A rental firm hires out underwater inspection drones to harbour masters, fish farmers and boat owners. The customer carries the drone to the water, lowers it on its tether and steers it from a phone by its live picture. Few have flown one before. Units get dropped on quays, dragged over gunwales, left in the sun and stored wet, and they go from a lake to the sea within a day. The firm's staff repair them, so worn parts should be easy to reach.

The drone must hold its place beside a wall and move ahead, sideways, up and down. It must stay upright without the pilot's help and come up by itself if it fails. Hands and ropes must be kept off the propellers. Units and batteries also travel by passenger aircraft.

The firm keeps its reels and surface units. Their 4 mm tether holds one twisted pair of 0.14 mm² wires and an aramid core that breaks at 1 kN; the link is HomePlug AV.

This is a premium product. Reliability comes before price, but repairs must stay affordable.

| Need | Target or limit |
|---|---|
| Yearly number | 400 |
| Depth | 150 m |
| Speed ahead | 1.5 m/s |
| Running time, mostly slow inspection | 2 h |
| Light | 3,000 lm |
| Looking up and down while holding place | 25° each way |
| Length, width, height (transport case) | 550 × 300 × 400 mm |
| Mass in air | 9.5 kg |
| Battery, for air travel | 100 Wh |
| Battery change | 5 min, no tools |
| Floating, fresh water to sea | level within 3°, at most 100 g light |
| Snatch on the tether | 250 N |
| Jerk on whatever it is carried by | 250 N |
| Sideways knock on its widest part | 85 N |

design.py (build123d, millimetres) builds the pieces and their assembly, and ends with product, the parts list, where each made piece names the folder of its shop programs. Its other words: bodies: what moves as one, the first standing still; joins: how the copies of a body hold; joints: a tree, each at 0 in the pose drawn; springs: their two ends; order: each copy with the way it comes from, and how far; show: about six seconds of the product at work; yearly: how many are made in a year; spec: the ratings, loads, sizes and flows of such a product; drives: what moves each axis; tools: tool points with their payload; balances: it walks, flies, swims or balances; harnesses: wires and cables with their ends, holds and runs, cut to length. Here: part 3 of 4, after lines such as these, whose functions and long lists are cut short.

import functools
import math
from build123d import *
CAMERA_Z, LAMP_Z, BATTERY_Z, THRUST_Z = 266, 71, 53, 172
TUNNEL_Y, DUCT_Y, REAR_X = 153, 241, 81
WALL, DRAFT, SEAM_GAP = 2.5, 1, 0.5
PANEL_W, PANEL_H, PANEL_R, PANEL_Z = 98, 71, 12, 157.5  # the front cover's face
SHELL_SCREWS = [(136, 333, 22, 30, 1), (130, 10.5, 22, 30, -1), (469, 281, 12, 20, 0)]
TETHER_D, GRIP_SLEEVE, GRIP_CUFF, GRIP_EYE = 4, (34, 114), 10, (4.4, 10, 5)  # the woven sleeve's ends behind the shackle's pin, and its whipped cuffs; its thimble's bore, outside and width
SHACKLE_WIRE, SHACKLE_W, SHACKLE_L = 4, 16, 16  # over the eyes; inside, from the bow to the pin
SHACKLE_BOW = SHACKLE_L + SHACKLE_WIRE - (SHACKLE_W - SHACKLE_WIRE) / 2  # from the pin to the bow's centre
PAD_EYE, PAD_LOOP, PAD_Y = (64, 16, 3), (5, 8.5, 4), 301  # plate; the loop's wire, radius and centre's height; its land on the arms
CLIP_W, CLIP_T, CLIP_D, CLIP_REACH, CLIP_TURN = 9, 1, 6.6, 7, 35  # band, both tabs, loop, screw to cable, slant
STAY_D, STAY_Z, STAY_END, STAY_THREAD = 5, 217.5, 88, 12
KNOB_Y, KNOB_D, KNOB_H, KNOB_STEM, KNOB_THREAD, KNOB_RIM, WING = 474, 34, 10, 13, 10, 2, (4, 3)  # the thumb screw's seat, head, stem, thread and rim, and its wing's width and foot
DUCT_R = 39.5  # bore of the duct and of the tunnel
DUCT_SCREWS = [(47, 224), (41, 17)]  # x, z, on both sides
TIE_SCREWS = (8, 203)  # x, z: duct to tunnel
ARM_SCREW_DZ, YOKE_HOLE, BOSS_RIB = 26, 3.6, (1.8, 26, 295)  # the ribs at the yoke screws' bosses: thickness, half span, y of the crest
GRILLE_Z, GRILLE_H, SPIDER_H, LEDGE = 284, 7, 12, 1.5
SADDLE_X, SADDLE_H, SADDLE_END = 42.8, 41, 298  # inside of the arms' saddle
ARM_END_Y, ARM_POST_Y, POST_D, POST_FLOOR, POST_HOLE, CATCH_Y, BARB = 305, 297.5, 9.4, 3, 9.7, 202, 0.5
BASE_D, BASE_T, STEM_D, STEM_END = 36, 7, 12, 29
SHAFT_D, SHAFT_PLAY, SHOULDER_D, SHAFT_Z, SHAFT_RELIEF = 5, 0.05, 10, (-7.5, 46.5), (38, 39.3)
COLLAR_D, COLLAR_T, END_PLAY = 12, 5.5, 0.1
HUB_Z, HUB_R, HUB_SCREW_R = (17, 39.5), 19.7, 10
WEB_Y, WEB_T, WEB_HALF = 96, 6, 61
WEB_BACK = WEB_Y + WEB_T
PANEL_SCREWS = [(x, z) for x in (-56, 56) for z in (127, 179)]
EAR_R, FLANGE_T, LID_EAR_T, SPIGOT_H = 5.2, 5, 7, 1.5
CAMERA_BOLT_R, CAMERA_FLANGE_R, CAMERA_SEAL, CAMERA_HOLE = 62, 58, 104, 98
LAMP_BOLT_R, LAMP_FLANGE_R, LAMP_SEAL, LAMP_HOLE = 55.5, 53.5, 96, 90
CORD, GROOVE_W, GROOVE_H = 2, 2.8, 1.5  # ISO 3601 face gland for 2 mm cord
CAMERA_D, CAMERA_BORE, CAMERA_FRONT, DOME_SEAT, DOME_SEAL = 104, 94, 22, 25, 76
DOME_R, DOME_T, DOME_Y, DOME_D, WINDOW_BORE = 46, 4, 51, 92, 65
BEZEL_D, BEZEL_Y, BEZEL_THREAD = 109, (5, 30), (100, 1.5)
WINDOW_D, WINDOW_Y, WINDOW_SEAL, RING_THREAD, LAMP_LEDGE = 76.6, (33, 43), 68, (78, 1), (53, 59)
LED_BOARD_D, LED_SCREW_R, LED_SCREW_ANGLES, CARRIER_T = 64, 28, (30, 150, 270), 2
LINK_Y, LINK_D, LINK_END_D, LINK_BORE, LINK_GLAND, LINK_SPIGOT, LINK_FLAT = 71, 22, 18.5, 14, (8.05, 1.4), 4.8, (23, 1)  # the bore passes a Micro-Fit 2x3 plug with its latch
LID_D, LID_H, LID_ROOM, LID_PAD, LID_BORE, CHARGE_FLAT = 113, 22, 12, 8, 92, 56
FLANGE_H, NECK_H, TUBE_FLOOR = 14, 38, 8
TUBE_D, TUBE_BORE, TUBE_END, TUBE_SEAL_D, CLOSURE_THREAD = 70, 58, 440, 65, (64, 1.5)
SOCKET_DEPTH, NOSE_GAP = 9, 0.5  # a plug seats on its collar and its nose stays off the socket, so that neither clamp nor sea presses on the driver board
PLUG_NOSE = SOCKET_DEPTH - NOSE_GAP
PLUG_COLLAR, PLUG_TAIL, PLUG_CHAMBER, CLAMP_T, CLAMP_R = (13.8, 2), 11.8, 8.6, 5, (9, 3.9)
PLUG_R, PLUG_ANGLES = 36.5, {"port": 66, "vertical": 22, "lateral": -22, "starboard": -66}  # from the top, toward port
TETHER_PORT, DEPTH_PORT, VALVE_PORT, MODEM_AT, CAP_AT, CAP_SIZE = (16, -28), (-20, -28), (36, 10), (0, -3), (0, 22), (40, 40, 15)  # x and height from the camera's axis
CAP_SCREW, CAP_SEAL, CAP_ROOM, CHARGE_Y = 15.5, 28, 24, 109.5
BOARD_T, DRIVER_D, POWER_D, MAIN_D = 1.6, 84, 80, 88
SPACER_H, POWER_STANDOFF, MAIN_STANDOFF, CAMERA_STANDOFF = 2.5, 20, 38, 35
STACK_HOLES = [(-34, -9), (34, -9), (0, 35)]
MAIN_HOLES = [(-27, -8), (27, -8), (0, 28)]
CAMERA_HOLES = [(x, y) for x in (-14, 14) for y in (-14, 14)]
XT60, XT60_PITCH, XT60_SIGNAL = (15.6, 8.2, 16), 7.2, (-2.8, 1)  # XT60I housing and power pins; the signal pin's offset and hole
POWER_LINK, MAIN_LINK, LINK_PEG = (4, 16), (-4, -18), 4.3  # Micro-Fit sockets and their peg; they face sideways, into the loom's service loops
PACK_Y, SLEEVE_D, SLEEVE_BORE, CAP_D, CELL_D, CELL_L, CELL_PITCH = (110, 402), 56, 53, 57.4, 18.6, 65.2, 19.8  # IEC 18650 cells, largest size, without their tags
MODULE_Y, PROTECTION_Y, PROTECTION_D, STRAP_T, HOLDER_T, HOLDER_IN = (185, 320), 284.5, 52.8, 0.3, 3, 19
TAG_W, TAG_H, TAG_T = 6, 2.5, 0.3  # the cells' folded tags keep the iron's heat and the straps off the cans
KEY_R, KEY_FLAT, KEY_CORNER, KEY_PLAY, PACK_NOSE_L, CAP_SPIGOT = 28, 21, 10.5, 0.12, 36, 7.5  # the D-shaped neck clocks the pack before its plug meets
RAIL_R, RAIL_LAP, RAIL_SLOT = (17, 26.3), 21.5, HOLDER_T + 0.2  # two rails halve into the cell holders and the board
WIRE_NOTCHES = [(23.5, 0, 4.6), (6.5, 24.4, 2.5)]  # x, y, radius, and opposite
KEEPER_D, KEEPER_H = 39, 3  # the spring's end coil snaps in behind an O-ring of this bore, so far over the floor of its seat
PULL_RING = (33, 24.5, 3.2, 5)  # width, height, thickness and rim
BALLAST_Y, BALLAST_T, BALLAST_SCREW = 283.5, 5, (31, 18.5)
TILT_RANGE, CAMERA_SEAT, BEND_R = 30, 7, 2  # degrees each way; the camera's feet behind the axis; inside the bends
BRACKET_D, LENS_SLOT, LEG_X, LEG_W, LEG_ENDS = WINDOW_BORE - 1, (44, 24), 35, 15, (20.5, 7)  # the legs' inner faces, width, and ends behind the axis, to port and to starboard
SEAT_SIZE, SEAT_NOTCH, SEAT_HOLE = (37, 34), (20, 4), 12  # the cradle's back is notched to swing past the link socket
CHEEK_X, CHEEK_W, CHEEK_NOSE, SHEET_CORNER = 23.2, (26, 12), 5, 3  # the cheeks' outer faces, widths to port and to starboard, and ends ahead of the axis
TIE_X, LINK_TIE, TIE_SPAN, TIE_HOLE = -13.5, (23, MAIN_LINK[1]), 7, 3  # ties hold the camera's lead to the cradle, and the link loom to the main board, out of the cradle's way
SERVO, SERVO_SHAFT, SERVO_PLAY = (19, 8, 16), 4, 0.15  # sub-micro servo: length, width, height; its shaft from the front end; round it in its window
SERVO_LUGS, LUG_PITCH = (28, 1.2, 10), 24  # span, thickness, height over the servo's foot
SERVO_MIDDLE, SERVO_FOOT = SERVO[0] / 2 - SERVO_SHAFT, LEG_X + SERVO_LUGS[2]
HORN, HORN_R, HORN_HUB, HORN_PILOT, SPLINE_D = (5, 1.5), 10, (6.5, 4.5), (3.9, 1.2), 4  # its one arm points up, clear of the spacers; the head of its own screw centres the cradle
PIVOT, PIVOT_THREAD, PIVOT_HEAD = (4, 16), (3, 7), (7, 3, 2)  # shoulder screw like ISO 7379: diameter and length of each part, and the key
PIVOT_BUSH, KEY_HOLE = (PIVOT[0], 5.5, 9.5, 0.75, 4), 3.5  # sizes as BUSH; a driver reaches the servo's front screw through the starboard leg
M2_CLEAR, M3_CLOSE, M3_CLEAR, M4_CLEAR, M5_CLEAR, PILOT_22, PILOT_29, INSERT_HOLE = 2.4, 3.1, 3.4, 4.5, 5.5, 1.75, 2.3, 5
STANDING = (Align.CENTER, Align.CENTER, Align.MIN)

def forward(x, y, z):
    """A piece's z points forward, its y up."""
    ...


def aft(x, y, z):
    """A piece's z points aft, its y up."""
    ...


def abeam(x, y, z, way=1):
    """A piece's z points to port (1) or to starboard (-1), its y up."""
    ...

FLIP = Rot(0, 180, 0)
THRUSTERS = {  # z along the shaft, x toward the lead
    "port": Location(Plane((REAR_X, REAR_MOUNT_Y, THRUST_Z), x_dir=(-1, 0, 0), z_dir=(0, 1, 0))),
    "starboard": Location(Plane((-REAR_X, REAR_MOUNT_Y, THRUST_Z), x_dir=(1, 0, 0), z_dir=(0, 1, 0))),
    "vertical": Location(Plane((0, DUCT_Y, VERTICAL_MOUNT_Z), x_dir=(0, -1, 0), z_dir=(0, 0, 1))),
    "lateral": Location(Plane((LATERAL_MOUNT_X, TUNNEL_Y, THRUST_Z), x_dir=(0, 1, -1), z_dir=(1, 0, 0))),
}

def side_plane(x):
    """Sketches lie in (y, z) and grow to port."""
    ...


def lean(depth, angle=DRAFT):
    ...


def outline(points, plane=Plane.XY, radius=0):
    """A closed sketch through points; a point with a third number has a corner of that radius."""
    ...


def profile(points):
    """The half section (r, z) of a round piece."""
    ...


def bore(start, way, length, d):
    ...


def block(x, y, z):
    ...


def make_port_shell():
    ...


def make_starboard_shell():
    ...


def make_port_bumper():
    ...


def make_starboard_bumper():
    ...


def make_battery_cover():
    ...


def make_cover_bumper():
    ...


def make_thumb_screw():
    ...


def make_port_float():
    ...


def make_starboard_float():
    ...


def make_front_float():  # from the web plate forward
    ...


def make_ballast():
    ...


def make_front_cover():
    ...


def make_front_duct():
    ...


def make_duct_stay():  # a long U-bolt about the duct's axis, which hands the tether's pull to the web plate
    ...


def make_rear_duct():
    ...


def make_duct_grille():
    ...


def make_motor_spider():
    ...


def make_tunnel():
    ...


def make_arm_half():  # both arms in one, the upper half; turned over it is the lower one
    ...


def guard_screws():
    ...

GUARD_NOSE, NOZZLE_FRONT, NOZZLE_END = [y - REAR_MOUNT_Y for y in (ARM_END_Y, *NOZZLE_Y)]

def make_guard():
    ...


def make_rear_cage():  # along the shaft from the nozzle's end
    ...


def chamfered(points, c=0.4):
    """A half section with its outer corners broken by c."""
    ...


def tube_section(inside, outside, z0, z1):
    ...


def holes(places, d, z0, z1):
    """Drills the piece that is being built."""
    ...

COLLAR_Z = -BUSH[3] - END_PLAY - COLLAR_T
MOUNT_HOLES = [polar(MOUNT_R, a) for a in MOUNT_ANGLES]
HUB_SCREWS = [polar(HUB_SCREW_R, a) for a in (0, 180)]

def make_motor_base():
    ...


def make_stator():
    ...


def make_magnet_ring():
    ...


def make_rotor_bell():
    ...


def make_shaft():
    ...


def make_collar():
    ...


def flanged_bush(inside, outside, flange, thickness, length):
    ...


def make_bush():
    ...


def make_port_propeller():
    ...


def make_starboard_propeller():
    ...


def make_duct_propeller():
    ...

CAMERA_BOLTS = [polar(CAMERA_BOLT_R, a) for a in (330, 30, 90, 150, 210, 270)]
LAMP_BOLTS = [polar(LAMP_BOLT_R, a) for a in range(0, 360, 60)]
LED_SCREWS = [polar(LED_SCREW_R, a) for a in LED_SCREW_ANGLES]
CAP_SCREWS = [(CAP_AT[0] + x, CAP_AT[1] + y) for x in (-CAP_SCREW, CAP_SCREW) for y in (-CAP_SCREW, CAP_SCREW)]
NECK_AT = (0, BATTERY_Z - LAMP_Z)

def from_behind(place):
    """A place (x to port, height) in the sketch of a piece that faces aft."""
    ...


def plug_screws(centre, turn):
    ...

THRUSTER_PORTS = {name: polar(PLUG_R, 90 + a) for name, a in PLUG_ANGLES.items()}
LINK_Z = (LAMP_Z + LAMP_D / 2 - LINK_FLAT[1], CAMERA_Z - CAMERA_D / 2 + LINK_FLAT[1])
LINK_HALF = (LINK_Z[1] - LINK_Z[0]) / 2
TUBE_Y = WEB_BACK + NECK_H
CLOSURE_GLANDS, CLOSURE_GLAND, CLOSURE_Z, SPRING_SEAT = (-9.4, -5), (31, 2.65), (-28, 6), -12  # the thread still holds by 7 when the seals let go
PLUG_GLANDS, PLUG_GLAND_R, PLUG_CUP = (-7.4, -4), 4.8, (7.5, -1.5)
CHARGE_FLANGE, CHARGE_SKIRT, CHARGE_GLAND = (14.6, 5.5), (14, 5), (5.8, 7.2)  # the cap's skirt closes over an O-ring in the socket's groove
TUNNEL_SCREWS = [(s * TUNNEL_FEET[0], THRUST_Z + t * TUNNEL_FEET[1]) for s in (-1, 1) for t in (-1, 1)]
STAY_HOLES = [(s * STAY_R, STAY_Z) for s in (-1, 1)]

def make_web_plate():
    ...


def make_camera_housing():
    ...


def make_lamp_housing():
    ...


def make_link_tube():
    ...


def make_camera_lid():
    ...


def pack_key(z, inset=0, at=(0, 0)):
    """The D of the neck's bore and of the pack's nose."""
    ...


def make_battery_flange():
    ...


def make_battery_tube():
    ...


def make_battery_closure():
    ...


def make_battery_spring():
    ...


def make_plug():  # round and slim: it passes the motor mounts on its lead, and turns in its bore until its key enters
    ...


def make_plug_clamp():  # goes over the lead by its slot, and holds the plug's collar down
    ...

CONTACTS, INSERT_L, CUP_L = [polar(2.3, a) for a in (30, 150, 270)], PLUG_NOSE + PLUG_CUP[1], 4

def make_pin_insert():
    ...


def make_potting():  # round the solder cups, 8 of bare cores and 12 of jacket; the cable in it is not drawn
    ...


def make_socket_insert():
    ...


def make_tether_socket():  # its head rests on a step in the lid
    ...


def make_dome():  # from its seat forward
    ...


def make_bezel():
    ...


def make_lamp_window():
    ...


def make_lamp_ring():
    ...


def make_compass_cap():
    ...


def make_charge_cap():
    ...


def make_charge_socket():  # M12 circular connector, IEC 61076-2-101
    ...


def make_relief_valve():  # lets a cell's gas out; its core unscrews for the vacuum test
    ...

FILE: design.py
def make_depth_sensor():
    with BuildPart() as sensor:
        with BuildSketch():
            RegularPolygon(8, 6, major_radius=False)
        extrude(amount=8)
        add(bore((0, 0, 0), (0, 0, -1), LID_H - LID_PAD, 10))
        holes([(0, 0)], 3, 6, 8)
    return sensor.part


# ================================================================ electronics and battery
def round_plate(diameter, thickness, screws, d=3.2):
    with BuildPart() as plate:
        Cylinder(diameter / 2, thickness, align=STANDING)
        holes(screws, d, 0, thickness)
    return plate.part


def make_driver_board():
    with BuildPart() as board:
        add(round_plate(DRIVER_D, BOARD_T, STACK_HOLES))
        holes([(s * XT60_PITCH / 2, NECK_AT[1]) for s in (-1, 1)], 4.5, 0, BOARD_T)
        holes([(0, NECK_AT[1] + XT60_SIGNAL[0])], XT60_SIGNAL[1], 0, BOARD_T)
        for name, turn in PLUG_ANGLES.items():
            holes([tuple(Vector(THRUSTER_PORTS[name]) + Vector(at).rotate(Axis.Z, turn))[:2] for at in CONTACTS], 1.8, 0, BOARD_T)
    return board.part


def make_power_board():
    with BuildPart() as board:
        add(round_plate(POWER_D, BOARD_T, STACK_HOLES))
        holes([(POWER_LINK[0] - LINK_PEG, POWER_LINK[1])], 3, 0, BOARD_T)
    return board.part


LINK_TIE_HOLES = [(LINK_TIE[0], LINK_TIE[1] + s * TIE_SPAN / 2) for s in (-1, 1)]


def make_main_board():
    with BuildPart() as board:
        add(round_plate(MAIN_D, BOARD_T, MAIN_HOLES))
        holes([(MAIN_LINK[0] + LINK_PEG, MAIN_LINK[1])], 3, 0, BOARD_T)
        holes(LINK_TIE_HOLES, TIE_HOLE, 0, BOARD_T)
    return board.part


def make_lamp_board():
    return round_plate(LED_BOARD_D, BOARD_T, LED_SCREWS)


def make_protection_board():
    with BuildPart() as board:
        add(round_plate(PROTECTION_D, BOARD_T, [(x, y) for net, x, y in PACK_PADS.values() if net not in ("B1", "B3")], 2.9))
        with BuildSketch(), PolarLocations(RAIL_LAP + 5, 2, 90):
            SlotCenterToCenter(10, RAIL_SLOT)
        extrude(amount=BOARD_T, mode=Mode.SUBTRACT)
    return board.part


def make_lamp_spreader():
    with BuildPart() as plate:
        add(round_plate(LED_BOARD_D, CARRIER_T, LED_SCREWS, M3_CLEAR))
        holes([(0, 0)], 19, 0, CARRIER_T)
    return plate.part


MAIN_Y = WEB_BACK + LID_ROOM - MAIN_STANDOFF
BRACKET_Y = MAIN_Y - BOARD_T - CAMERA_STANDOFF
BRACKET_AXIS = BRACKET_Y - DOME_Y
LUG_HOLES = [(SERVO_MIDDLE + s * LUG_PITCH / 2, 0) for s in (-1, 1)]


def bent_leg(side, x, width, end):
    """A leg on a sheet that lies on z = 0, toward +x (1) or -x (-1): bent down with its inner face at x, as far as z = end."""
    with BuildPart() as leg:
        section = [(x - BEND_R - CARRIER_T, 0, 0), (x, 0, BEND_R), (x, end, 0), (x + CARRIER_T, end, 0), (x + CARRIER_T, CARRIER_T, BEND_R + CARRIER_T), (x - BEND_R - CARRIER_T, CARRIER_T, 0)]
        extrude(profile([(side * u, z, r) for u, z, r in section]), amount=width / 2, both=True)
        fillet(leg.edges().filter_by(Axis.X).group_by(Axis.Z)[0], SHEET_CORNER)
    return leg.part


def leg_holes(side, x, places, d):
    """Drills a leg at places (y, z)."""
    add([bore((side * x, y, z), (side, 0, 0), CARRIER_T, d) for y, z in places], mode=Mode.SUBTRACT)


def bracket_face():
    with BuildPart() as face:
        add(round_plate(BRACKET_D, CARRIER_T, MAIN_HOLES, M3_CLEAR))
        with BuildSketch():
            SlotOverall(*LENS_SLOT, rotation=90)
        extrude(amount=CARRIER_T, mode=Mode.SUBTRACT)
    return face.part


BRACKET_LEGS = [(side, LEG_X, LEG_W, BRACKET_AXIS - end) for side, end in zip((1, -1), LEG_ENDS)]


def make_camera_bracket():  # masks the boards behind the dome; its legs point aft, and carry the servo and the bush
    with BuildPart() as bracket:
        add([bracket_face(), *[bent_leg(*leg) for leg in BRACKET_LEGS]])
        with BuildSketch(side_plane(LEG_X)), Locations((0, BRACKET_AXIS - SERVO_MIDDLE)):
            RectangleRounded(SERVO[1] + 2 * SERVO_PLAY, SERVO[0] + 2 * SERVO_PLAY, CARRIER_T / 2)
        extrude(amount=CARRIER_T, mode=Mode.SUBTRACT)
        lugs = [(0, BRACKET_AXIS - behind) for behind, _ in LUG_HOLES]
        leg_holes(1, LEG_X, lugs, 2)
        leg_holes(-1, LEG_X, lugs[:1], KEY_HOLE)
        leg_holes(-1, LEG_X, [(0, BRACKET_AXIS)], PIVOT_BUSH[1])
    return bracket.part


def cradle_back():
    with BuildPart() as back:
        with BuildSketch() as blank:
            Rectangle(*SEAT_SIZE)
            with GridLocations(0, SEAT_SIZE[1], 1, 2):
                Rectangle(SEAT_NOTCH[0], 2 * SEAT_NOTCH[1], mode=Mode.SUBTRACT)
            fillet(blank.vertices(), SHEET_CORNER / 2)
        extrude(amount=CARRIER_T)
        holes([(0, 0)], SEAT_HOLE, 0, CARRIER_T)
        holes(CAMERA_HOLES, M2_CLEAR, 0, CARRIER_T)
        holes([from_behind((TIE_X, s * TIE_SPAN / 2)) for s in (-1, 1)], TIE_HOLE, 0, CARRIER_T)
    return back.part


CHEEK_INSIDE = CHEEK_X - CARRIER_T
CHEEKS = [(side, CHEEK_INSIDE, width, -CAMERA_SEAT - CHEEK_NOSE) for side, width in zip((-1, 1), CHEEK_W)]


def make_camera_cradle():  # from the camera's seat aft; its cheeks point forward
    with BuildPart() as cradle:
        add([cradle_back(), *[bent_leg(*cheek) for cheek in CHEEKS]])
        leg_holes(-1, CHEEK_INSIDE, [(0, -CAMERA_SEAT)], SPLINE_D)
        leg_holes(-1, CHEEK_INSIDE, [(HORN_R, -CAMERA_SEAT)], 2)
        leg_holes(1, CHEEK_INSIDE, [(0, -CAMERA_SEAT)], M3_CLOSE)
    return cradle.part


def make_tilt_servo():  # z to port from the centre plane, x aft from its shaft
    (length, width, height), (span, thickness, _) = SERVO, SERVO_LUGS
    with BuildPart() as case:
        with BuildSketch(Plane.XY.offset(SERVO_FOOT)), Locations((SERVO_MIDDLE, 0)):
            RectangleRounded(length, width, 1)
        extrude(amount=-height)
        with BuildSketch(Plane.XY.offset(LEG_X)), Locations((SERVO_MIDDLE, 0)):
            RectangleRounded(span, width, 1)
        extrude(amount=-thickness)
        holes(LUG_HOLES, M2_CLEAR, LEG_X - thickness, LEG_X)
        holes([(0, 0)], SPLINE_D + SHAFT_PLAY, SERVO_FOOT - height, LEG_X)
    return case.part


def make_servo_horn():  # the servo's splined shaft with its horn and the horn's screw, as one
    width, thickness = HORN
    with BuildPart() as horn:
        with BuildSketch(Plane.XY.offset(CHEEK_X)), Locations((0, HORN_R / 2)):
            SlotCenterToCenter(HORN_R, width, rotation=90)
        extrude(amount=thickness)
        for (d, reach), way in ((HORN_HUB, 1), ((SPLINE_D, LEG_X - CHEEK_X - END_PLAY), 1), (HORN_PILOT, -1)):
            add(bore((0, 0, CHEEK_X), (0, 0, way), reach, d))
        holes([(0, HORN_R)], M2_CLEAR, CHEEK_X, CHEEK_X + thickness)
    return horn.part


def make_pivot_bush():
    return flanged_bush(*PIVOT_BUSH)


def make_pivot_screw():  # from its shoulder to its head
    (d, length), (thread_d, thread_l), (head, height, key) = PIVOT, PIVOT_THREAD, PIVOT_HEAD
    r, top = (d - SHAFT_PLAY) / 2, length + height
    with BuildPart() as screw:
        revolve(profile(chamfered([(0, -thread_l), (thread_d / 2, -thread_l), (thread_d / 2, 0), (r, 0, 0), (r, length), (head / 2, length, 0), (head / 2, top), (0, top)])), Axis.Z)
        with BuildSketch(Plane.XY.offset(top)):
            RegularPolygon(key / 2, 6, major_radius=False)
        extrude(amount=-key, mode=Mode.SUBTRACT)
    return screw.part


def make_camera():  # 32 mm board camera with an M12 lens
    with BuildPart() as camera:
        with Locations(CAMERA_HOLES):
            Cylinder(1.8, 3, align=STANDING)
        add(block((-16, 16), (-16, 16), (3, 4.6)))
        add(block((-9, 9), (-9, 9), (4.6, 10)))
        add(block((-4, 4), (-2, 2), (0, 3)))
        revolve(profile([(0, 10), (7, 10), (7, 22), (10, 24), (10, 29), (7.5, 29), (6.5, 28), (0, 29)]), Axis.Z)
        holes(CAMERA_HOLES, 2, 0, 4.6)
    return camera.part


def make_compass():
    with BuildPart() as module:
        Box(15, 15, 1.6, align=STANDING)
        Box(4, 4, 2.8, align=STANDING)
    return module.part


MODEM_T, MODEM_SOCKET, MODEM_LEAD = 2.6, (15, -6, 8.6), (15, 7)


def make_modem():
    x, y, top = MODEM_SOCKET
    with BuildPart() as module:
        Box(40, 24, MODEM_T, align=STANDING)
        add(block((-18, 8), (-10, 10), (MODEM_T, 6)))
        add(block((x - 3, x + 3), (y - 2.25, y + 2.25), (MODEM_T, top)))
    return module.part


def make_thermal_pad():
    with BuildPart() as pad:
        with BuildSketch() as blank:
            Circle(29.5)
            Circle(19, mode=Mode.SUBTRACT)
            with Locations((0, 3)):
                Rectangle(70, 70, align=(Align.CENTER, Align.MAX), mode=Mode.SUBTRACT)
            fillet(blank.vertices(), 1.5)
        extrude(amount=2)
    return pad.part


HEADER_AT = (0, -32)
HEADER_NETS = ["GND"] * 3 + ["PACK_T", "CS1", "CS2", "SCK", "SDI", "SDO", "VSW", "CS3", "CS4"] + ["VBAT"] * 4
LAMP_NETS = ["VSW", "VSW", "DIM", "REED", "GND", "GND"]
LINK_NETS = ["VSW", "TX", "CHARGE", "GND", "RX", "GND"]
SENSOR_NETS = ["+3V3", "SCL", "SDA", "GND"]
CAMERA_NETS = ["+5V", "USB_DM", "USB_DP", "GND"]
SERVO_NETS = ["TILT", "+5V", "GND"]
ETHERNET_NETS = ["+3V3", "ETH_RX+", "ETH_RX-", "ETH_TX+", "ETH_TX-", "GND"]
THERMISTOR_NETS = ["TS", "GND"]
# wire pads of the protection board: net, x, y
PACK_PADS = {"J1": ("GND", -6, -9.8), "J2": ("B1", 6, 22), "J3": ("B2", -6, 9.8), "J4": ("B2", 6, 9.8), "J5": ("B3", -6, -22),
             "J6": ("B4", 6, -9.8), "J7": ("PACK", 22, 0), "J8": ("RETURN", -22, 0)}


def make_stack_header():
    with BuildPart() as header:
        Box(20.3, 5, POWER_STANDOFF, align=STANDING)
    return header.part


def make_battery_plug():
    with BuildPart() as plug:
        Box(*XT60, align=STANDING)
        with Locations((0, 0, 8)):
            Box(XT60[0] - 2, XT60[1] - 2, 8, align=STANDING, mode=Mode.SUBTRACT)
    return plug.part


def make_battery_socket():
    with BuildPart() as socket:
        Box(XT60[0], XT60[1], 8, align=STANDING)
        with Locations((0, 0, -7.8)):
            Box(XT60[0] - 2.1, XT60[1] - 2.1, 7.8, align=STANDING)
        chamfer(socket.faces().sort_by(Axis.Z)[0].edges(), 0.6)
    return socket.part


CELLS = [(x * CELL_PITCH / 2, y * CELL_PITCH / 2) for y in (1, -1) for x in (-1, 1)]


def make_cell():
    with BuildPart() as cell:
        revolve(profile([(0, 0), (8.8, 0), (CELL_D / 2, 0.5), (CELL_D / 2, 63.3), (8.8, 63.8), (3.3, 63.8), (3.3, CELL_L), (0, CELL_L)]), Axis.Z)
        fold = [(-3, 0), (7, 0), (7, TAG_H), (-3, TAG_H), (-3, TAG_H - TAG_T), (7 - TAG_T, TAG_H - TAG_T), (7 - TAG_T, TAG_T), (-3, TAG_T)]
        for pole, way in ((0, -1), (CELL_L, 1)):
            extrude(profile([(x, pole + way * h) for x, h in fold]), amount=TAG_W / 2, both=True)
    return cell.part


HOLDER_Y = [y + along for y in MODULE_Y for along in (HOLDER_IN, CELL_L - HOLDER_IN - HOLDER_T)]
SLEEVE_Y = PACK_Y[0] + PACK_NOSE_L
SLEEVE_L = PACK_Y[1] - WALL - SLEEVE_Y
BEAD_D, BEAD_L = 3, 8
BEAD_X = CELL_PITCH / 2 + math.sqrt((CELL_D + BEAD_D + 0.1) ** 2 - CELL_PITCH ** 2) / 2  # in the hollow between two cells


def make_thermistor():
    with BuildPart() as bead:
        revolve(profile([(0, 0), (BEAD_D / 2, 0), (BEAD_D / 2, BEAD_L, 1.2), (0, BEAD_L)]), Axis.Z)
    return bead.part


def make_cell_holder():
    with BuildPart() as holder:
        with BuildSketch():
            Circle(SLEEVE_BORE / 2 - 0.15)
            with PolarLocations(RAIL_LAP, 2, 90):
                Rectangle(10, RAIL_SLOT, align=(Align.MIN, Align.CENTER), mode=Mode.SUBTRACT)
            for x, y, r in WIRE_NOTCHES:
                with Locations((x, y), (-x, -y)):
                    Circle(r, mode=Mode.SUBTRACT)
            with Locations(CELLS):
                Circle(CELL_D / 2 + 0.08, mode=Mode.SUBTRACT)
        extrude(amount=HOLDER_T)
    return holder.part


def make_pack_rail():  # x along the sleeve, y from its axis
    with BuildPart() as rail:
        with BuildSketch():
            add(outline([(0, RAIL_R[0]), (SLEEVE_L, RAIL_R[0]), (SLEEVE_L, RAIL_R[1], 2), (0, RAIL_R[1])]))
            for y, thickness in [(PROTECTION_Y, BOARD_T), *[(y, HOLDER_T) for y in HOLDER_Y]]:
                with Locations((y - SLEEVE_Y + thickness / 2, RAIL_LAP)):
                    Rectangle(thickness + 0.2, 10, align=(Align.CENTER, Align.MAX), mode=Mode.SUBTRACT)
        extrude(amount=HOLDER_T)
    return rail.part


def strap(width):
    with BuildPart() as strip:
        with BuildSketch():
            RectangleRounded(CELL_PITCH + 10, width, 3)
        extrude(amount=STRAP_T)
    return strip.part


def make_pair_strap():
    return strap(10)


def make_bridge_strap():
    return strap(CELL_PITCH + 10)


def make_pack_sleeve():
    with BuildPart() as sleeve:
        revolve(profile(tube_section(SLEEVE_BORE, SLEEVE_D, 0, SLEEVE_L)), Axis.Z)
    return sleeve.part


def pack_cap():
    """Its outer face lies on z = 0; its spigot enters the sleeve, and is notched for the rails."""
    spigot, top = SLEEVE_BORE / 2 - 0.03, WALL + CAP_SPIGOT
    with BuildPart() as cap:
        revolve(profile([(0, 0), (CAP_D / 2 - 0.7, 0), (CAP_D / 2, 0.7), (CAP_D / 2, WALL), (spigot, WALL), (spigot - 0.1, top), (spigot - 1.4, top), (spigot - 1.6, WALL), (0, WALL)]), Axis.Z)
        with BuildSketch(Plane.XY.offset(WALL)):
            Rectangle(RAIL_SLOT, CAP_D)
        extrude(amount=CAP_SPIGOT, taper=-2, mode=Mode.SUBTRACT)
    return cap.part


def make_pack_nose():
    shoulder, lead = PACK_NOSE_L - WALL, 3
    with BuildPart() as cap:
        with Locations((0, 0, shoulder)):
            add(pack_cap())
        extrude(pack_key(shoulder, KEY_PLAY), amount=lead - shoulder, taper=DRAFT)
        extrude(pack_key(lead, KEY_PLAY + lean(shoulder - lead)), amount=-lead, taper=25)
        extrude(pack_key(PACK_NOSE_L, 3.2), amount=WALL - PACK_NOSE_L, taper=DRAFT, mode=Mode.SUBTRACT)
        with BuildSketch(Plane.XY.offset(PACK_NOSE_L)), Locations((0, -RAIL_LAP)):  # the lower rail bears on this rib
            Rectangle(1.6, 9)
        extrude(amount=1 - PACK_NOSE_L, taper=-0.55)
        with BuildSketch():
            RectangleRounded(XT60[0] + 4.5, XT60[1] + 4.5, 2)
        extrude(amount=13, taper=DRAFT)
        for z, flare in ((13, 0.6), (1.2, 45)):
            with BuildSketch(Plane.XY.offset(z)):
                Rectangle(XT60[0] + 0.1, XT60[1] + 0.1)
            extrude(amount=-z, taper=-flare, mode=Mode.SUBTRACT)
    return cap.part


def finger_hole():
    width, height, _, rim = PULL_RING
    half = width / 2 - rim
    return profile([(half, -0.5, 3), (half, rim - height, half - 1), (-half, rim - height, half - 1), (-half, -0.5, 3)])


def make_pack_tail():  # a finger hooks into its ring to draw the pack out; the ring also centres the spring
    width, height, thickness, _ = PULL_RING
    tip = width / 2 - lean(height)
    with BuildPart() as cap:
        with BuildSketch():
            Rectangle(width + 2, thickness)
        extrude(amount=-height - 1, taper=0.6)
        extrude(profile([(width / 2, 0), (tip, -height, tip - 1), (-tip, -height, tip - 1), (-width / 2, 0)]), amount=thickness, both=True, mode=Mode.INTERSECT)
        extrude(finger_hole(), amount=thickness, both=True, mode=Mode.SUBTRACT)
        add(pack_cap())
    return cap.part


# ================================================================ standard parts
def bow(wire, radius, centre, foot, plane):
    """A U of round wire in a plane: its legs rise from foot to centre, and its arc closes above."""
    with BuildPart() as bent:
        with BuildLine(plane):
            Line((radius, foot), (radius, centre))
            ThreePointArc((radius, centre), (0, centre + radius), (-radius, centre))
            Line((-radius, centre), (-radius, foot))
        with BuildSketch(Plane(plane.from_local_coords((radius, foot)), z_dir=plane.y_dir)):
            Circle(wire / 2)
        sweep()
    return bent.part


def make_pad_eye():  # on the line of thrust, so that the tether's drag doesn't pitch the drone
    length, width, thickness = PAD_EYE
    with BuildPart() as eye:
        with BuildSketch():
            SlotOverall(length, width, rotation=90)
        extrude(amount=thickness)
        add(bow(*PAD_LOOP, 1, Plane.YZ))
        holes([(0, s * ARM_SCREW_DZ) for s in (-1, 1)], M3_CLEAR, 0, thickness)
    return eye.part


def make_shackle():  # about its pin; the bow points to -x
    radius = (SHACKLE_W - SHACKLE_WIRE) / 2
    with BuildPart() as shackle:
        add(bow(SHACKLE_WIRE - 0.1, radius, SHACKLE_BOW, 3, Plane((0, 0, 0), x_dir=(0, 0, 1), z_dir=(0, -1, 0))))
        with Locations((0, 0, radius), (0, 0, -radius)):
            Cylinder(4.5, SHACKLE_WIRE)
        holes([(0, 0)], 4.3, -SHACKLE_W, SHACKLE_W)
    return shackle.part


def make_tether_grip():
    (start, stop), (inside, outside, width) = GRIP_SLEEVE, GRIP_EYE
    swage, throat = Vector(0, -2, 3), Vector(0, -TETHER_D / 2 - 1.5, start + 4)
    with BuildPart() as grip:
        add(bore((-width / 2, 0, 0), (1, 0, 0), width, outside))
        add(bore(swage, throat - swage, (throat - swage).length, 2))
        add(bore((0, 0, start), (0, 0, 1), stop - start, TETHER_D + 2))
        add(bore((-width / 2, 0, 0), (1, 0, 0), width, inside), mode=Mode.SUBTRACT)
        holes([(0, 0)], TETHER_D - 0.2, start, stop)
        holes([(0, 0)], TETHER_D + 0.6, start + GRIP_CUFF, stop - GRIP_CUFF)
    return grip.part


def make_tether_clip():  # about its screw; the cable runs along y
    with BuildPart() as clip:
        with BuildSketch():
            Circle(CLIP_W / 2)
            Rectangle(CLIP_REACH, CLIP_W, align=(Align.MIN, Align.CENTER))
        extrude(amount=CLIP_T)
        for d, mode in ((CLIP_D, Mode.ADD), (TETHER_D - 0.2, Mode.SUBTRACT)):
            add(bore((CLIP_REACH, -CLIP_W / 2, CLIP_D / 2), (0, 1, 0), CLIP_W, d), mode=mode)
        holes([(0, 0)], M3_CLEAR, 0, CLIP_T)
    return clip.part


@functools.cache
def socket_screw(d, length):  # ISO 4762
    head, key = {3: (5.5, 2.5), 4: (7, 3)}[d]
    with BuildPart() as screw:
        revolve(profile([(0, -length), (0.38 * d, -length), (d / 2, 0.12 * d - length), (d / 2, 0), (head / 2, 0), (head / 2, 0.9 * d), (0.45 * head, d), (0, d)]), Axis.Z)
        with BuildSketch(Plane.XY.offset(d)):
            RegularPolygon(key / 2, 6, major_radius=False)
        extrude(amount=-0.55 * d, mode=Mode.SUBTRACT)
    return screw.part


@functools.cache
def pan_screw(d, length):  # ISO 7045, and thread-forming screws for plastics
    head, height, point = {2: (4, 1.6, 0.24), 2.2: (4.2, 1.8, 1.76), 2.9: (5.5, 2.4, 2.32), 3: (5.6, 2.4, 0.36)}[d]
    with BuildPart() as screw:
        revolve(profile([(0, -length), (max(d / 2 - point, 0.1 * d), -length), (d / 2, point - length), (d / 2, 0), (head / 2, 0), (head / 2, height / 2), (0.3 * head, height), (0, height)]), Axis.Z)
        with BuildSketch(Plane.XY.offset(height)):
            for angle in (0, 90):
                Rectangle(head / 2, d / 5, rotation=angle)
        extrude(amount=-0.55 * height, mode=Mode.SUBTRACT)
    return screw.part


def make_set_screw():  # ISO 4026 M3x4
    with BuildPart() as screw:
        revolve(profile([(0, -4), (1.15, -4), (1.5, -3.64), (1.5, 0), (0, 0)]), Axis.Z)
        with BuildSketch():
            RegularPolygon(0.75, 6, major_radius=False)
        extrude(amount=-1.5, mode=Mode.SUBTRACT)
    return screw.part


def make_lock_nut():  # ISO 10511 M4
    with BuildPart() as nut:
        with BuildSketch():
            RegularPolygon(3.5, 6, major_radius=False)
        extrude(amount=3.2)
        revolve(profile([(0, 3.2), (3.3, 3.2), (2.8, 5), (0, 5)]), Axis.Z)
        holes([(0, 0)], 4, 0, 5)
    return nut.part


def make_stay_nut():  # ISO 7040 M5
    with BuildPart() as nut:
        with BuildSketch():
            RegularPolygon(4, 6, major_radius=False)
        extrude(amount=4.7)
        revolve(profile([(0, 4.7), (3.75, 4.7), (3.2, 6.2), (0, 6.2)]), Axis.Z)
        holes([(0, 0)], STAY_D, 0, 6.2)
    return nut.part


def make_pivot_nut():  # ISO 10511 M3
    with BuildPart() as nut:
        with BuildSketch():
            RegularPolygon(2.75, 6, major_radius=False)
        extrude(amount=2.4)
        revolve(profile([(0, 2.4), (2.6, 2.4), (2.2, 4), (0, 4)]), Axis.Z)
        holes([(0, 0)], 3, 0, 4)
    return nut.part


@functools.cache
def heat_set_insert(d):  # M3x6 and M4x8
    with BuildPart() as insert:
        revolve(profile(tube_section(d, d + 1, -2 * d, 0)), Axis.Z)
    return insert.part


@functools.cache
def standoff(length, stud):  # M3, male and female
    with BuildPart() as post:
        with BuildSketch():
            RegularPolygon(2.5, 6, major_radius=False)
        extrude(amount=length)
        add(bore((0, 0, 0), (0, 0, -1), stud, 3))
        holes([(0, 0)], 3, length - 8, length)
    return post.part


@functools.cache
def o_ring(inside, cord):  # ISO 3601
    with BuildPart() as ring:
        Torus((inside + cord) / 2, cord / 2)
    return ring.part


# ================================================================ where the pieces go
def on(frame, places, z):
    return [frame * Pos(x, y, z) for x, y in places]


MOTORS = list(THRUSTERS.values())
GUARDS = MOTORS[:2]
CAMERA, LAMP = forward(0, WEB_Y, CAMERA_Z), forward(0, WEB_Y, LAMP_Z)
LID, FLANGE = aft(0, WEB_BACK, CAMERA_Z), aft(0, WEB_BACK, LAMP_Z)
LINK = Pos(0, LINK_Y, sum(LINK_Z) / 2)
TUBE_MOUTH = aft(0, TUBE_END, BATTERY_Z)
PLUGS = [FLANGE * Location((*THRUSTER_PORTS[name], FLANGE_H), PLUG_ANGLES[name]) for name in THRUSTERS] + [LID * Pos(*from_behind(TETHER_PORT), LID_H)]
DRIVER_Y = WEB_BACK - SPACER_H - BOARD_T
POWER_Y = DRIVER_Y - POWER_STANDOFF
TILT, IDLER, CAMERA_BACK = abeam(0, DOME_Y, CAMERA_Z), abeam(0, DOME_Y, CAMERA_Z, -1), aft(0, DOME_Y + CAMERA_SEAT, CAMERA_Z)
LED_Y = LAMP_LEDGE[0] - CARRIER_T
COMPASS_Y = WEB_BACK + LID_H + CAP_SIZE[2] - 4
MODULE_START, MODULE_END = [y - TAG_H - STRAP_T for y in MODULE_Y], [y + CELL_L + TAG_H + STRAP_T for y in MODULE_Y]
SEATED = GROOVE_H / 2
MODEM = forward(MODEM_AT[0], WEB_BACK + LID_ROOM, CAMERA_Z + MODEM_AT[1])
CHARGE_PORT = abeam(-CHARGE_FLAT, CHARGE_Y, CAMERA_Z, -1)
THERMISTORS = [aft(-BEAD_X, y + 8, BATTERY_Z) for y in MODULE_Y[::-1]]  # the protection board's, and the controller's
YOKE = [Location((0, 0, THRUST_Z), (0, turn, 0)) for turn in (0, 180)]
SIDES = (1, -1)
ANCHOR = aft(0, PAD_Y, THRUST_Z)
CLIP = ANCHOR * Location((0, ARM_SCREW_DZ, PAD_EYE[2]), CLIP_TURN)
SHACKLE_Y = PAD_Y + PAD_LOOP[2] + PAD_LOOP[1] - PAD_LOOP[0] / 2 + SHACKLE_L + SHACKLE_WIRE / 2
GRIP_Y = (SHACKLE_Y + GRIP_SLEEVE[0] + GRIP_CUFF / 2, SHACKLE_Y + GRIP_SLEEVE[1] - GRIP_CUFF / 2)
INSERTS = [*[abeam(0, y, z) for y, z, *_ in SHELL_SCREWS], *[aft(s * BALLAST_SCREW[0], BALLAST_Y, BALLAST_SCREW[1]) for s in SIDES]]

if __name__ == "__main__":
    arm_half, guard, rear_cage, ballast = make_arm_half(), make_guard(), make_rear_cage(), make_ballast()
    motor_base, stator, magnet_ring, rotor_bell, shaft, collar, bush = make_motor_base(), make_stator(), make_magnet_ring(), make_rotor_bell(), make_shaft(), make_collar(), make_bush()
    duct_propeller, plug, pin_insert, socket_insert = make_duct_propeller(), make_plug(), make_pin_insert(), make_socket_insert()
    plug_clamp, potting, pack_rail = make_plug_clamp(), make_potting(), make_pack_rail()
    cell, cell_holder, pair_strap, bridge_strap = make_cell(), make_cell_holder(), make_pair_strap(), make_bridge_strap()
    set_screw, lock_nut, stay_nut = make_set_screw(), make_lock_nut(), make_stay_nut()
    assembly = Compound(children=[
        forward(0, WEB_BACK, 0) * make_web_plate(),  # Web plate-1
        CAMERA * make_camera_housing(),  # Camera housing-1
        LAMP * make_lamp_housing(),  # Lamp housing-1
        LINK * make_link_tube(),  # Link tube-1
        *[LINK * Pos(0, 0, s * (LINK_HALF + LINK_GLAND[1] + 1)) * o_ring(16, 1.5) for s in SIDES],  # Link seal
        LID * make_camera_lid(),  # Camera lid-1
        FLANGE * make_battery_flange(),  # Battery flange-1
        aft(0, TUBE_Y, BATTERY_Z) * make_battery_tube(),  # Battery tube-1
        *[face * Pos(0, 0, SEATED) * o_ring(CAMERA_SEAL, CORD) for face in (CAMERA, LID)],  # Camera seal
        *[face * Pos(0, 0, SEATED) * o_ring(LAMP_SEAL, CORD) for face in (LAMP, FLANGE)],  # Lamp seal
        *[at * socket_screw(4, 25) for at in on(LAMP, LAMP_BOLTS, FLANGE_T) + on(CAMERA, CAMERA_BOLTS[:5], FLANGE_T) + on(LID, CAMERA_BOLTS[5:], LID_EAR_T)],  # Flange bolt
        *[at * lock_nut for at in on(FLANGE, LAMP_BOLTS, LID_EAR_T) + on(LID, CAMERA_BOLTS[:5], LID_EAR_T) + on(CAMERA, CAMERA_BOLTS[5:], FLANGE_T)],  # Flange nut
        forward(0, DOME_SEAT + SEATED, CAMERA_Z) * o_ring(DOME_SEAL, CORD),  # Dome seal-1
        forward(0, DOME_SEAT, CAMERA_Z) * make_dome(),  # Dome-1
        forward(0, BEZEL_Y[1], CAMERA_Z) * make_bezel(),  # Bezel-1
        forward(0, WINDOW_Y[1] + SEATED, LAMP_Z) * o_ring(WINDOW_SEAL, CORD),  # Window seal-1
        forward(0, WINDOW_Y[1], LAMP_Z) * make_lamp_window(),  # Lamp window-1
        forward(0, WINDOW_Y[0], LAMP_Z) * make_lamp_ring(),  # Lamp ring-1
        TUBE_MOUTH * make_battery_closure(),  # Battery closure-1
        *[TUBE_MOUTH * Pos(0, 0, z + 1.3) * o_ring(61.5, CORD) for z in CLOSURE_GLANDS],  # Closure seal
        TUBE_MOUTH * Pos(0, 0, SPRING_SEAT - KEEPER_H - CLOSURE_GLAND[1] / 2) * o_ring(KEEPER_D, CORD),  # Spring keeper-1
        *[at * plug for at in PLUGS],  # Plug
        *[at * potting for at in PLUGS],  # Potting
        *[at * plug_clamp for at in PLUGS],  # Plug clamp
        *[at * Pos(0, 0, z + 1) * o_ring(9.5, 1.5) for at in PLUGS for z in PLUG_GLANDS],  # Plug seal
        *[at * socket_screw(4, 12) for port in PLUGS for at in on(port, plug_screws((0, 0), 0), CLAMP_T)],  # Plug screw
        *[at * Pos(0, 0, -PLUG_NOSE) * pin_insert for at in PLUGS],  # Pin insert
        *[at * Pos(0, 0, -SOCKET_DEPTH) * socket_insert for at in PLUGS[:4]],  # Socket insert
        PLUGS[4] * Pos(0, 0, -SOCKET_DEPTH) * make_tether_socket(),  # Tether socket-1
        MODEM * make_modem(),  # Modem-1
        LID * Pos(*CAP_AT, LID_H - SEATED) * o_ring(CAP_SEAL, CORD),  # Compass seal-1
        LID * Pos(0, 0, LID_H) * make_compass_cap(),  # Compass cap-1
        *[at * socket_screw(3, 20) for at in on(LID, CAP_SCREWS, LID_H + CAP_SIZE[2])],  # Compass screw
        forward(0, COMPASS_Y, CAMERA_Z + CAP_AT[1]) * make_compass(),  # Compass-1
        LID * Pos(*from_behind(DEPTH_PORT), LID_H) * make_depth_sensor(),  # Depth sensor-1
        LID * Pos(*from_behind(VALVE_PORT), LID_H) * make_relief_valve(),  # Relief valve-1
        CHARGE_PORT * make_charge_socket(),  # Charge socket-1
        CHARGE_PORT * Pos(0, 0, CHARGE_FLANGE[1]) * make_charge_cap(),  # Charge cap-1
        CHARGE_PORT * Pos(0, 0, CHARGE_GLAND[1] + 1) * o_ring(11.5, 1.5),  # Charge seal-1
        aft(0, DRIVER_Y, LAMP_Z) * make_driver_board(),  # Driver board-1
        FLANGE * Pos(0, 0, -2) * make_thermal_pad(),  # Thermal pad-1
        FLANGE * Pos(*NECK_AT, -SPACER_H) * make_battery_plug(),  # Battery plug-1
        forward(0, DRIVER_Y, LAMP_Z + HEADER_AT[1]) * make_stack_header(),  # Stack header-1
        *[at * standoff(POWER_STANDOFF, 6) for at in on(forward(0, DRIVER_Y, LAMP_Z), STACK_HOLES, 0)],  # Power standoff
        forward(0, POWER_Y, LAMP_Z) * make_power_board(),  # Power board-1
        *[at * standoff(MAIN_STANDOFF, 6) for at in on(forward(0, WEB_BACK + LID_ROOM, CAMERA_Z), MAIN_HOLES, 0)],  # Main standoff
        forward(0, MAIN_Y, CAMERA_Z) * make_main_board(),  # Main board-1
        *[at * standoff(CAMERA_STANDOFF, 6) for at in on(forward(0, MAIN_Y, CAMERA_Z), MAIN_HOLES, BOARD_T)],  # Camera standoff
        forward(0, BRACKET_Y, CAMERA_Z) * make_camera_bracket(),  # Camera bracket-1
        TILT * make_tilt_servo(),  # Tilt servo-1
        TILT * make_servo_horn(),  # Servo horn-1
        *[at * FLIP * pan_screw(2, 4) for at in on(TILT, LUG_HOLES, LEG_X - SERVO_LUGS[1])],  # Servo screw
        TILT * Pos(0, HORN_R, CHEEK_X + HORN[1]) * pan_screw(2, 4),  # Horn screw-1
        IDLER * Pos(0, 0, LEG_X + CARRIER_T) * make_pivot_bush(),  # Pivot bush-1
        IDLER * Pos(0, 0, CHEEK_X) * make_pivot_screw(),  # Pivot screw-1
        TILT * Pos(0, 0, -CHEEK_INSIDE) * make_pivot_nut(),  # Pivot nut-1
        CAMERA_BACK * make_camera_cradle(),  # Camera cradle-1
        CAMERA_BACK * FLIP * make_camera(),  # Camera-1
        *[at * pan_screw(2, 6) for at in on(CAMERA_BACK, CAMERA_HOLES, CARRIER_T)],  # Camera screw
        forward(0, LAMP_LEDGE[0], LAMP_Z) * make_lamp_spreader(),  # Lamp spreader-1
        forward(0, LED_Y, LAMP_Z) * make_lamp_board(),  # Lamp board-1
        *[at * pan_screw(3, 8) for at in on(forward(0, POWER_Y, LAMP_Z), STACK_HOLES, BOARD_T) + on(forward(0, BRACKET_Y, CAMERA_Z), MAIN_HOLES, CARRIER_T) + on(forward(0, LED_Y, LAMP_Z), LED_SCREWS, BOARD_T)],  # Board screw
        aft(0, PACK_Y[0], BATTERY_Z) * make_pack_nose(),  # Pack nose-1
        FLANGE * Pos(*NECK_AT, XT60[2] - SPACER_H) * make_battery_socket(),  # Battery socket-1
        aft(0, SLEEVE_Y, BATTERY_Z) * make_pack_sleeve(),  # Pack sleeve-1
        forward(0, PACK_Y[1], BATTERY_Z) * make_pack_tail(),  # Pack tail-1
        *[at * cell for y in MODULE_Y for at in on(aft(0, y, BATTERY_Z), CELLS[:2], 0) + on(forward(0, y + CELL_L, BATTERY_Z), CELLS[2:], 0)],  # Cell
        *[aft(0, y, BATTERY_Z) * cell_holder for y in HOLDER_Y],  # Cell holder
        *[Location(Plane((-s * HOLDER_T / 2, SLEEVE_Y, BATTERY_Z), x_dir=(0, 1, 0), z_dir=(s, 0, 0))) * pack_rail for s in SIDES],  # Pack rail
        *[at * make_thermistor() for at in THERMISTORS],  # Thermistor
        *[aft(0, y, BATTERY_Z + s * CELL_PITCH / 2) * pair_strap for y in (MODULE_END[0] - STRAP_T, MODULE_START[1]) for s in SIDES],  # Pair strap
        *[aft(0, y, BATTERY_Z) * bridge_strap for y in (MODULE_START[0], MODULE_END[1] - STRAP_T)],  # Bridge strap
        aft(0, PROTECTION_Y, BATTERY_Z) * make_protection_board(),  # Protection board-1
        aft(0, PACK_Y[1], BATTERY_Z) * make_battery_spring(),  # Battery spring-1
        *[at * motor_base for at in MOTORS],  # Motor base
        *[at * end * bush for at in MOTORS for end in (Pos(0, 0, STEM_END), FLIP)],  # Bush
        *[at * stator for at in MOTORS],  # Stator
        *[at * magnet_ring for at in MOTORS],  # Magnet ring
        *[at * rotor_bell for at in MOTORS],  # Rotor bell
        *[at * shaft for at in MOTORS],  # Shaft
        *[at * Pos(0, 0, COLLAR_Z) * collar for at in MOTORS],  # Collar
        *[at * Location((0, (SHAFT_D - SHAFT_PLAY) / 2 + 4, COLLAR_Z + COLLAR_T / 2), (-90, 0, 0)) * set_screw for at in MOTORS],  # Set screw
        THRUSTERS["port"] * make_port_propeller(),  # Port propeller-1
        THRUSTERS["starboard"] * make_starboard_propeller(),  # Starboard propeller-1
        *[at * duct_propeller for at in MOTORS[2:]],  # Duct propeller
        *[at * socket_screw(3, 8) for motor in MOTORS for at in on(motor, HUB_SCREWS, HUB_Z[1])],  # Hub screw
        *[at * Pos(0, 0, HUB_Z[1]) * lock_nut for at in MOTORS],  # Hub nut
        *[at * FLIP * socket_screw(3, 10) for motor in MOTORS for at in on(motor, MOUNT_HOLES, -3)],  # Motor screw
        Location((0, TUNNEL_Y, THRUST_Z)) * make_tunnel(),  # Tunnel-1
        *[at * pan_screw(2.9, 16) for at in on(forward(0, WEB_Y, 0), TUNNEL_SCREWS, 0)],  # Tunnel screw
        Location() * make_front_duct(),  # Front duct-1
        *[aft(s * TIE_SCREWS[0], DUCT_Y - DUCT_R - WALL + 4.2, TIE_SCREWS[1]) * pan_screw(2.9, 13) for s in SIDES],  # Tie screw
        THRUSTERS["vertical"] * make_motor_spider(),  # Motor spider-1
        Location((0, DUCT_Y, GRILLE_Z)) * make_duct_grille(),  # Duct grille-1
        Location() * make_rear_duct(),  # Rear duct-1
        *[aft(s * x, DUCT_Y + WALL, z) * pan_screw(2.9, 13) for x, z in DUCT_SCREWS for s in SIDES],  # Duct screw
        *[at * arm_half for at in YOKE],  # Arm half
        *[at * Pos(REAR_X, ARM_POST_Y, POST_FLOOR) * pan_screw(2.9, 16) for at in YOKE],  # Arm screw
        *[at * socket_screw(3, 16) for at in (CLIP * Pos(0, 0, CLIP_T), ANCHOR * Pos(0, -ARM_SCREW_DZ, PAD_EYE[2]))],  # Yoke screw
        *[aft(0, SADDLE_END - lean(ARM_SCREW_DZ + 3), THRUST_Z + s * ARM_SCREW_DZ) * heat_set_insert(3) for s in SIDES],  # Yoke insert
        *[at * guard for at in GUARDS],  # Guard
        *[at * Pos(0, 0, NOZZLE_END) * rear_cage for at in GUARDS],  # Rear cage
        *[at * pan_screw(2.2, 9.5) for motor in GUARDS for at in on(motor, guard_screws(), NOZZLE_END + 3)],  # Cage screw
        Location((0, DUCT_Y, STAY_Z)) * make_duct_stay(),  # Duct stay-1
        *[at * stay_nut for at in on(forward(0, WEB_Y, 0), STAY_HOLES, 0)],  # Stay nut
        ANCHOR * make_pad_eye(),  # Pad eye-1
        CLIP * make_tether_clip(),  # Tether clip-1
        abeam(0, SHACKLE_Y, THRUST_Z) * make_shackle(),  # Shackle-1
        abeam(-SHACKLE_W / 2, SHACKLE_Y, THRUST_Z, -1) * socket_screw(4, 25),  # Shackle screw-1
        abeam(SHACKLE_W / 2, SHACKLE_Y, THRUST_Z) * lock_nut,  # Shackle nut-1
        aft(0, SHACKLE_Y, THRUST_Z) * make_tether_grip(),  # Tether grip-1
        *[aft(0, BALLAST_Y + k * BALLAST_T, 0) * ballast for k in range(2)],  # Ballast
        *[aft(s * BALLAST_SCREW[0], BALLAST_Y + 2 * BALLAST_T, BALLAST_SCREW[1]) * socket_screw(4, 16) for s in SIDES],  # Ballast screw
        forward(0, WEB_Y, PANEL_Z) * make_front_float(),  # Front float-1
        Location() * make_port_float(),  # Port float-1
        Location() * make_starboard_float(),  # Starboard float-1
        Location() * make_front_cover(),  # Front cover-1
        *[at * socket_screw(3, 8) for at in on(forward(0, WEB_Y, 0), PANEL_SCREWS, WALL)],  # Cover screw
        Location() * make_port_shell(),  # Port shell-1
        Location() * make_starboard_shell(),  # Starboard shell-1
        Location() * make_port_bumper(),  # Port bumper-1
        Location() * make_starboard_bumper(),  # Starboard bumper-1
        *[at * heat_set_insert(4) for at in INSERTS],  # Insert
        *[abeam(seat, y, z) * socket_screw(4, length) for y, z, seat, length, _ in SHELL_SCREWS[:2]],  # Shell screw
        *[abeam(seat, y, z) * socket_screw(4, length) for y, z, seat, length, _ in SHELL_SCREWS[2:]],  # Tail screw
        Location() * make_battery_cover(),  # Battery cover-1
        Location() * make_cover_bumper(),  # Cover bumper-1
        aft(0, KNOB_Y, BATTERY_Z) * make_thumb_screw(),  # Thumb screw-1
    ])


# ================================================================ product
UP, DOWN, AFT, FORE, PORT, STARBOARD = [0, 0, 1], [0, 0, -1], [0, 1, 0], [0, -1, 0], [1, 0, 0], [-1, 0, 0]
WHITE, BLUE, BLACK, TAN, ANODISED, ALLOY = "white plastic", "#27457c plastic", "black plastic", "#c49a62 foam", "anodised aluminium", "aluminium 6061-T6"
MOTOR = "frameless brushless outrunner motor 35 x 24, 9 teeth, 12 magnets, potted, 14.4 V 350 W"
TILT_SERVO = "digital sub-micro servo 19 x 8 x 16 with its horn, metal gears, 0.075 N m, 0.12 s for 60 degrees, 5 V 0.6 A at stall, 3V3 logic"
PROPELLERS = ["Port propeller-1", "Starboard propeller-1", "Duct propeller-1", "Duct propeller-2"]


def copies(name, first, last):
    return [f"{name}-{n}" for n in range(first, last + 1)]


def point(frame, x=0, y=0, z=0):
    return [round(v, 2) for v in (frame * Pos(x, y, z)).position]


def heading(frame, x=0, y=0, z=0):
    return [round(v, 4) for v in (frame * Pos(x, y, z)).position - frame.position]


def made(material, finish, *names, **words):
    return {name: {"folder": name.lower().replace(" ", "_"), "material": material, "finish": finish, **words} for name in names}


def stainless(size, *names):
    return {name: {"bought": size, "material": "stainless steel 316", "finish": "stainless steel"} for name in names}


def unit(name, material, finish, grams, **words):
    return {"bought": name, "material": material, "finish": finish, "grams": grams, **words}


def thread(male, d, pitch, z0, z1, at=(0, 0)):
    return {"male": male, "d": d, "pitch": pitch, "from": [*at, z0], "to": [*at, z1]}


def spacer(length, metal="brass"):
    return unit(f"hexagon spacer M3 x {length}, male and female", metal, metal.split()[0], round({"brass": 0.18, ALLOY: 0.06}[metal] * length, 1), threads=[thread(True, 3, 0.5, 0, -6), thread(False, 3, 0.5, length, length - 8)])


def put(what, way=None, travel=0):
    step = {"put": [what] if isinstance(what, str) else what}
    return {**step, "from": way, "travel": travel} if way else step


def from_beside(what, travel, side):
    """Brought in from port (1) or starboard (-1), and pushed forward."""
    return {**put(what), "path": [[0, travel, 0], [side * 150, 0, 0]]}


def plug_steps(n):
    side = math.copysign(1, PLUGS[n - 1].position.X)
    return [from_beside(f"@plug {n}", 17, side), from_beside(copies("Plug screw", 2 * n - 1, 2 * n), 30, side)]


def group(name, *steps):
    return {"group": name, "steps": list(steps)}


def thruster_steps(n):
    frame = MOTORS[n - 1]
    top, foot = heading(frame, z=1), heading(frame, z=-1)
    return [group(f"rotor {n}", put(f"Rotor bell-{n}"), put(f"Shaft-{n}", foot, 20), put(f"Magnet ring-{n}", foot, 45)),
            group(f"thruster {n}", put(f"Motor base-{n}"), put(f"Bush-{2 * n - 1}", top, 10), put(f"Bush-{2 * n}", foot, 10), put(f"Stator-{n}", top, 35),
                  put(f"@rotor {n}", top, 42), put(f"Collar-{n}", foot, 10), put(f"Set screw-{n}", heading(frame, y=1), 20),
                  put(PROPELLERS[n - 1], top, 35), put([*copies("Hub screw", 2 * n - 1, 2 * n), f"Hub nut-{n}"], top, 20))]


def mounted_steps(n, mount):
    frame = MOTORS[n - 1]
    return [put(mount), put(f"@thruster {n}", heading(frame, z=1), 100), put(copies("Motor screw", 3 * n - 2, 3 * n), heading(frame, z=-1), 55)]


def module_steps(n):
    cells, ends = copies("Cell", 4 * n - 3, 4 * n), (AFT, FORE)[::3 - 2 * n]
    return group(f"module {n}", put(f"Cell holder-{2 * n - 1}"), put(cells, AFT, 30), put(f"Cell holder-{2 * n}", AFT, 30),
                 put(copies("Pair strap", 2 * n - 1, 2 * n), ends[0], 10), put(f"Bridge strap-{n}", ends[1], 10))


ORDER = [
    # On the bench each lead is pushed through its plug, soldered to the insert in front of it, drawn back and potted.
    *[group(f"plug {n}", put(f"Plug-{n}"), put(f"Plug seal-{2 * n}", FORE, 12), put(f"Plug seal-{2 * n - 1}", FORE, 12), put(f"Pin insert-{n}", FORE, 15),
            {"put": [f"Potting-{n}"], "in_place": "poured"}, put(f"Plug clamp-{n}", AFT, 25)) for n in range(1, 6)],
    *[step for n in range(1, 5) for step in thruster_steps(n)],
    *[group(f"pod {n}", *mounted_steps(n, f"Guard-{n}"), put(f"Rear cage-{n}", AFT, 10), put(copies("Cage screw", 4 * n - 3, 4 * n), AFT, 40)) for n in (1, 2)],
    group("spider", *mounted_steps(3, "Motor spider-1")),
    group("yoke", put("Arm half-2"), put("@pod 1", UP, 95), put("@pod 2", UP, 150), put("Arm half-1", UP, 55), put("Arm screw-1", UP, 60), put("Arm screw-2", DOWN, 60)),
    group("rear duct", put("Rear duct-1"), put([*copies("Insert", 4, 5), *copies("Yoke insert", 1, 2)], AFT, 30)),
    group("anchor", put("Pad eye-1"), {**put("Shackle-1"), "turn": {"at": [0, SHACKLE_Y - SHACKLE_BOW, THRUST_Z], "axis": UP, "angle": 90}, "path": [[0, -2.9, 0], [35, 0, 0]]},
          put("Tether grip-1", AFT, 20), put("Shackle screw-1", STARBOARD, 30), put("Shackle nut-1", PORT, 15)),
    group("thrusters", *mounted_steps(4, "Tunnel-1"), put("Front duct-1", AFT, 30), put(copies("Tie screw", 1, 2), AFT, 60), put("@spider", AFT, 50),
          put("Duct grille-1", AFT, 85), put("@rear duct", AFT, 50), put(copies("Duct screw", 1, 4), AFT, 70), put("@yoke", AFT, 110), put("@anchor", AFT, 130), put("Yoke screw-2", AFT, 145)),
    group("housings", put("Link tube-1"), put("Link seal-1", UP, 10), put("Link seal-2", DOWN, 10), put("Camera housing-1", UP, 30), put("Lamp housing-1", DOWN, 30),
          put(["Camera seal-1", "Lamp seal-1"], AFT, 10)),
    group("compass", put("Compass cap-1"), put("Compass-1", FORE, 20)),
    group("camera", put("Camera cradle-1"), put("Camera-1", FORE, 20), put(copies("Camera screw", 1, 4), AFT, 12)),
    # The servo is driven to its middle before its horn is screwed on, upright.
    group("tilt", put("Camera bracket-1"), {**put(["Tilt servo-1", "Servo horn-1"]), "path": [[-12, 0, 0], [0, 35, 0]]}, put(copies("Servo screw", 1, 2), STARBOARD, 20),
          put("Pivot bush-1", STARBOARD, 10), {**put("@camera"), "path": [[-1.5, 0, 0], [0, 45, 0]]}, put("Horn screw-1", PORT, 30),
          put("Pivot nut-1", UP, 40), put("Pivot screw-1", STARBOARD, 25)),
    group("lid", put("Camera lid-1"), put(["Depth sensor-1", "Relief valve-1", "Tether socket-1", "Compass seal-1"], AFT, 25), put("@compass", AFT, 15), put(copies("Compass screw", 1, 4), AFT, 25),
          put("Charge socket-1", STARBOARD, 20), put("Charge seal-1", STARBOARD, 15), put(["Modem-1", "Camera seal-2", *copies("Main standoff", 1, 3)], FORE, 30),
          put("Main board-1", FORE, 30), put(copies("Camera standoff", 1, 3), FORE, 25), put("@tilt", FORE, 40), put(copies("Board screw", 4, 6), FORE, 20)),
    group("driver", put("Driver board-1"), put(["Battery plug-1", *copies("Socket insert", 1, 4)], AFT, 15), put("Stack header-1", FORE, 15)),
    group("battery housing", put("Battery flange-1"), put("Battery tube-1", AFT, 15), put(["Thermal pad-1", "Lamp seal-2"], FORE, 10), put("@driver", FORE, 25),
          put(copies("Power standoff", 1, 3), FORE, 35), put("Power board-1", FORE, 15), put(copies("Board screw", 1, 3), FORE, 25)),
    module_steps(1), module_steps(2),
    group("pack nose", put("Battery socket-1"), put("Pack nose-1", FORE, 50)),
    group("pack", put("Pack rail-2"), put("@module 1", UP, 15), put("@module 2", UP, 60), put("Protection board-1", UP, 60), put("Pack rail-1", UP, 15), put(copies("Thermistor", 1, 2), STARBOARD, 20),
          put("@pack nose", FORE, 20), put("Pack sleeve-1", AFT, 260), put("Pack tail-1", AFT, 15)),
    group("closure", put("Battery closure-1"), put("Closure seal-2", FORE, 30), put("Closure seal-1", FORE, 30), put("Spring keeper-1", FORE, 20), put("Battery spring-1", FORE, 20)),
    group("port side", put("Port shell-1"), put("Port bumper-1", PORT, 90)),
    group("starboard side", put("Starboard shell-1"), put(copies("Insert", 1, 3), PORT, 15), put("Starboard bumper-1", STARBOARD, 90), put("Starboard float-1", PORT, 80)),
    group("battery cover", put("Battery cover-1"), put("Cover bumper-1", DOWN, 60)),
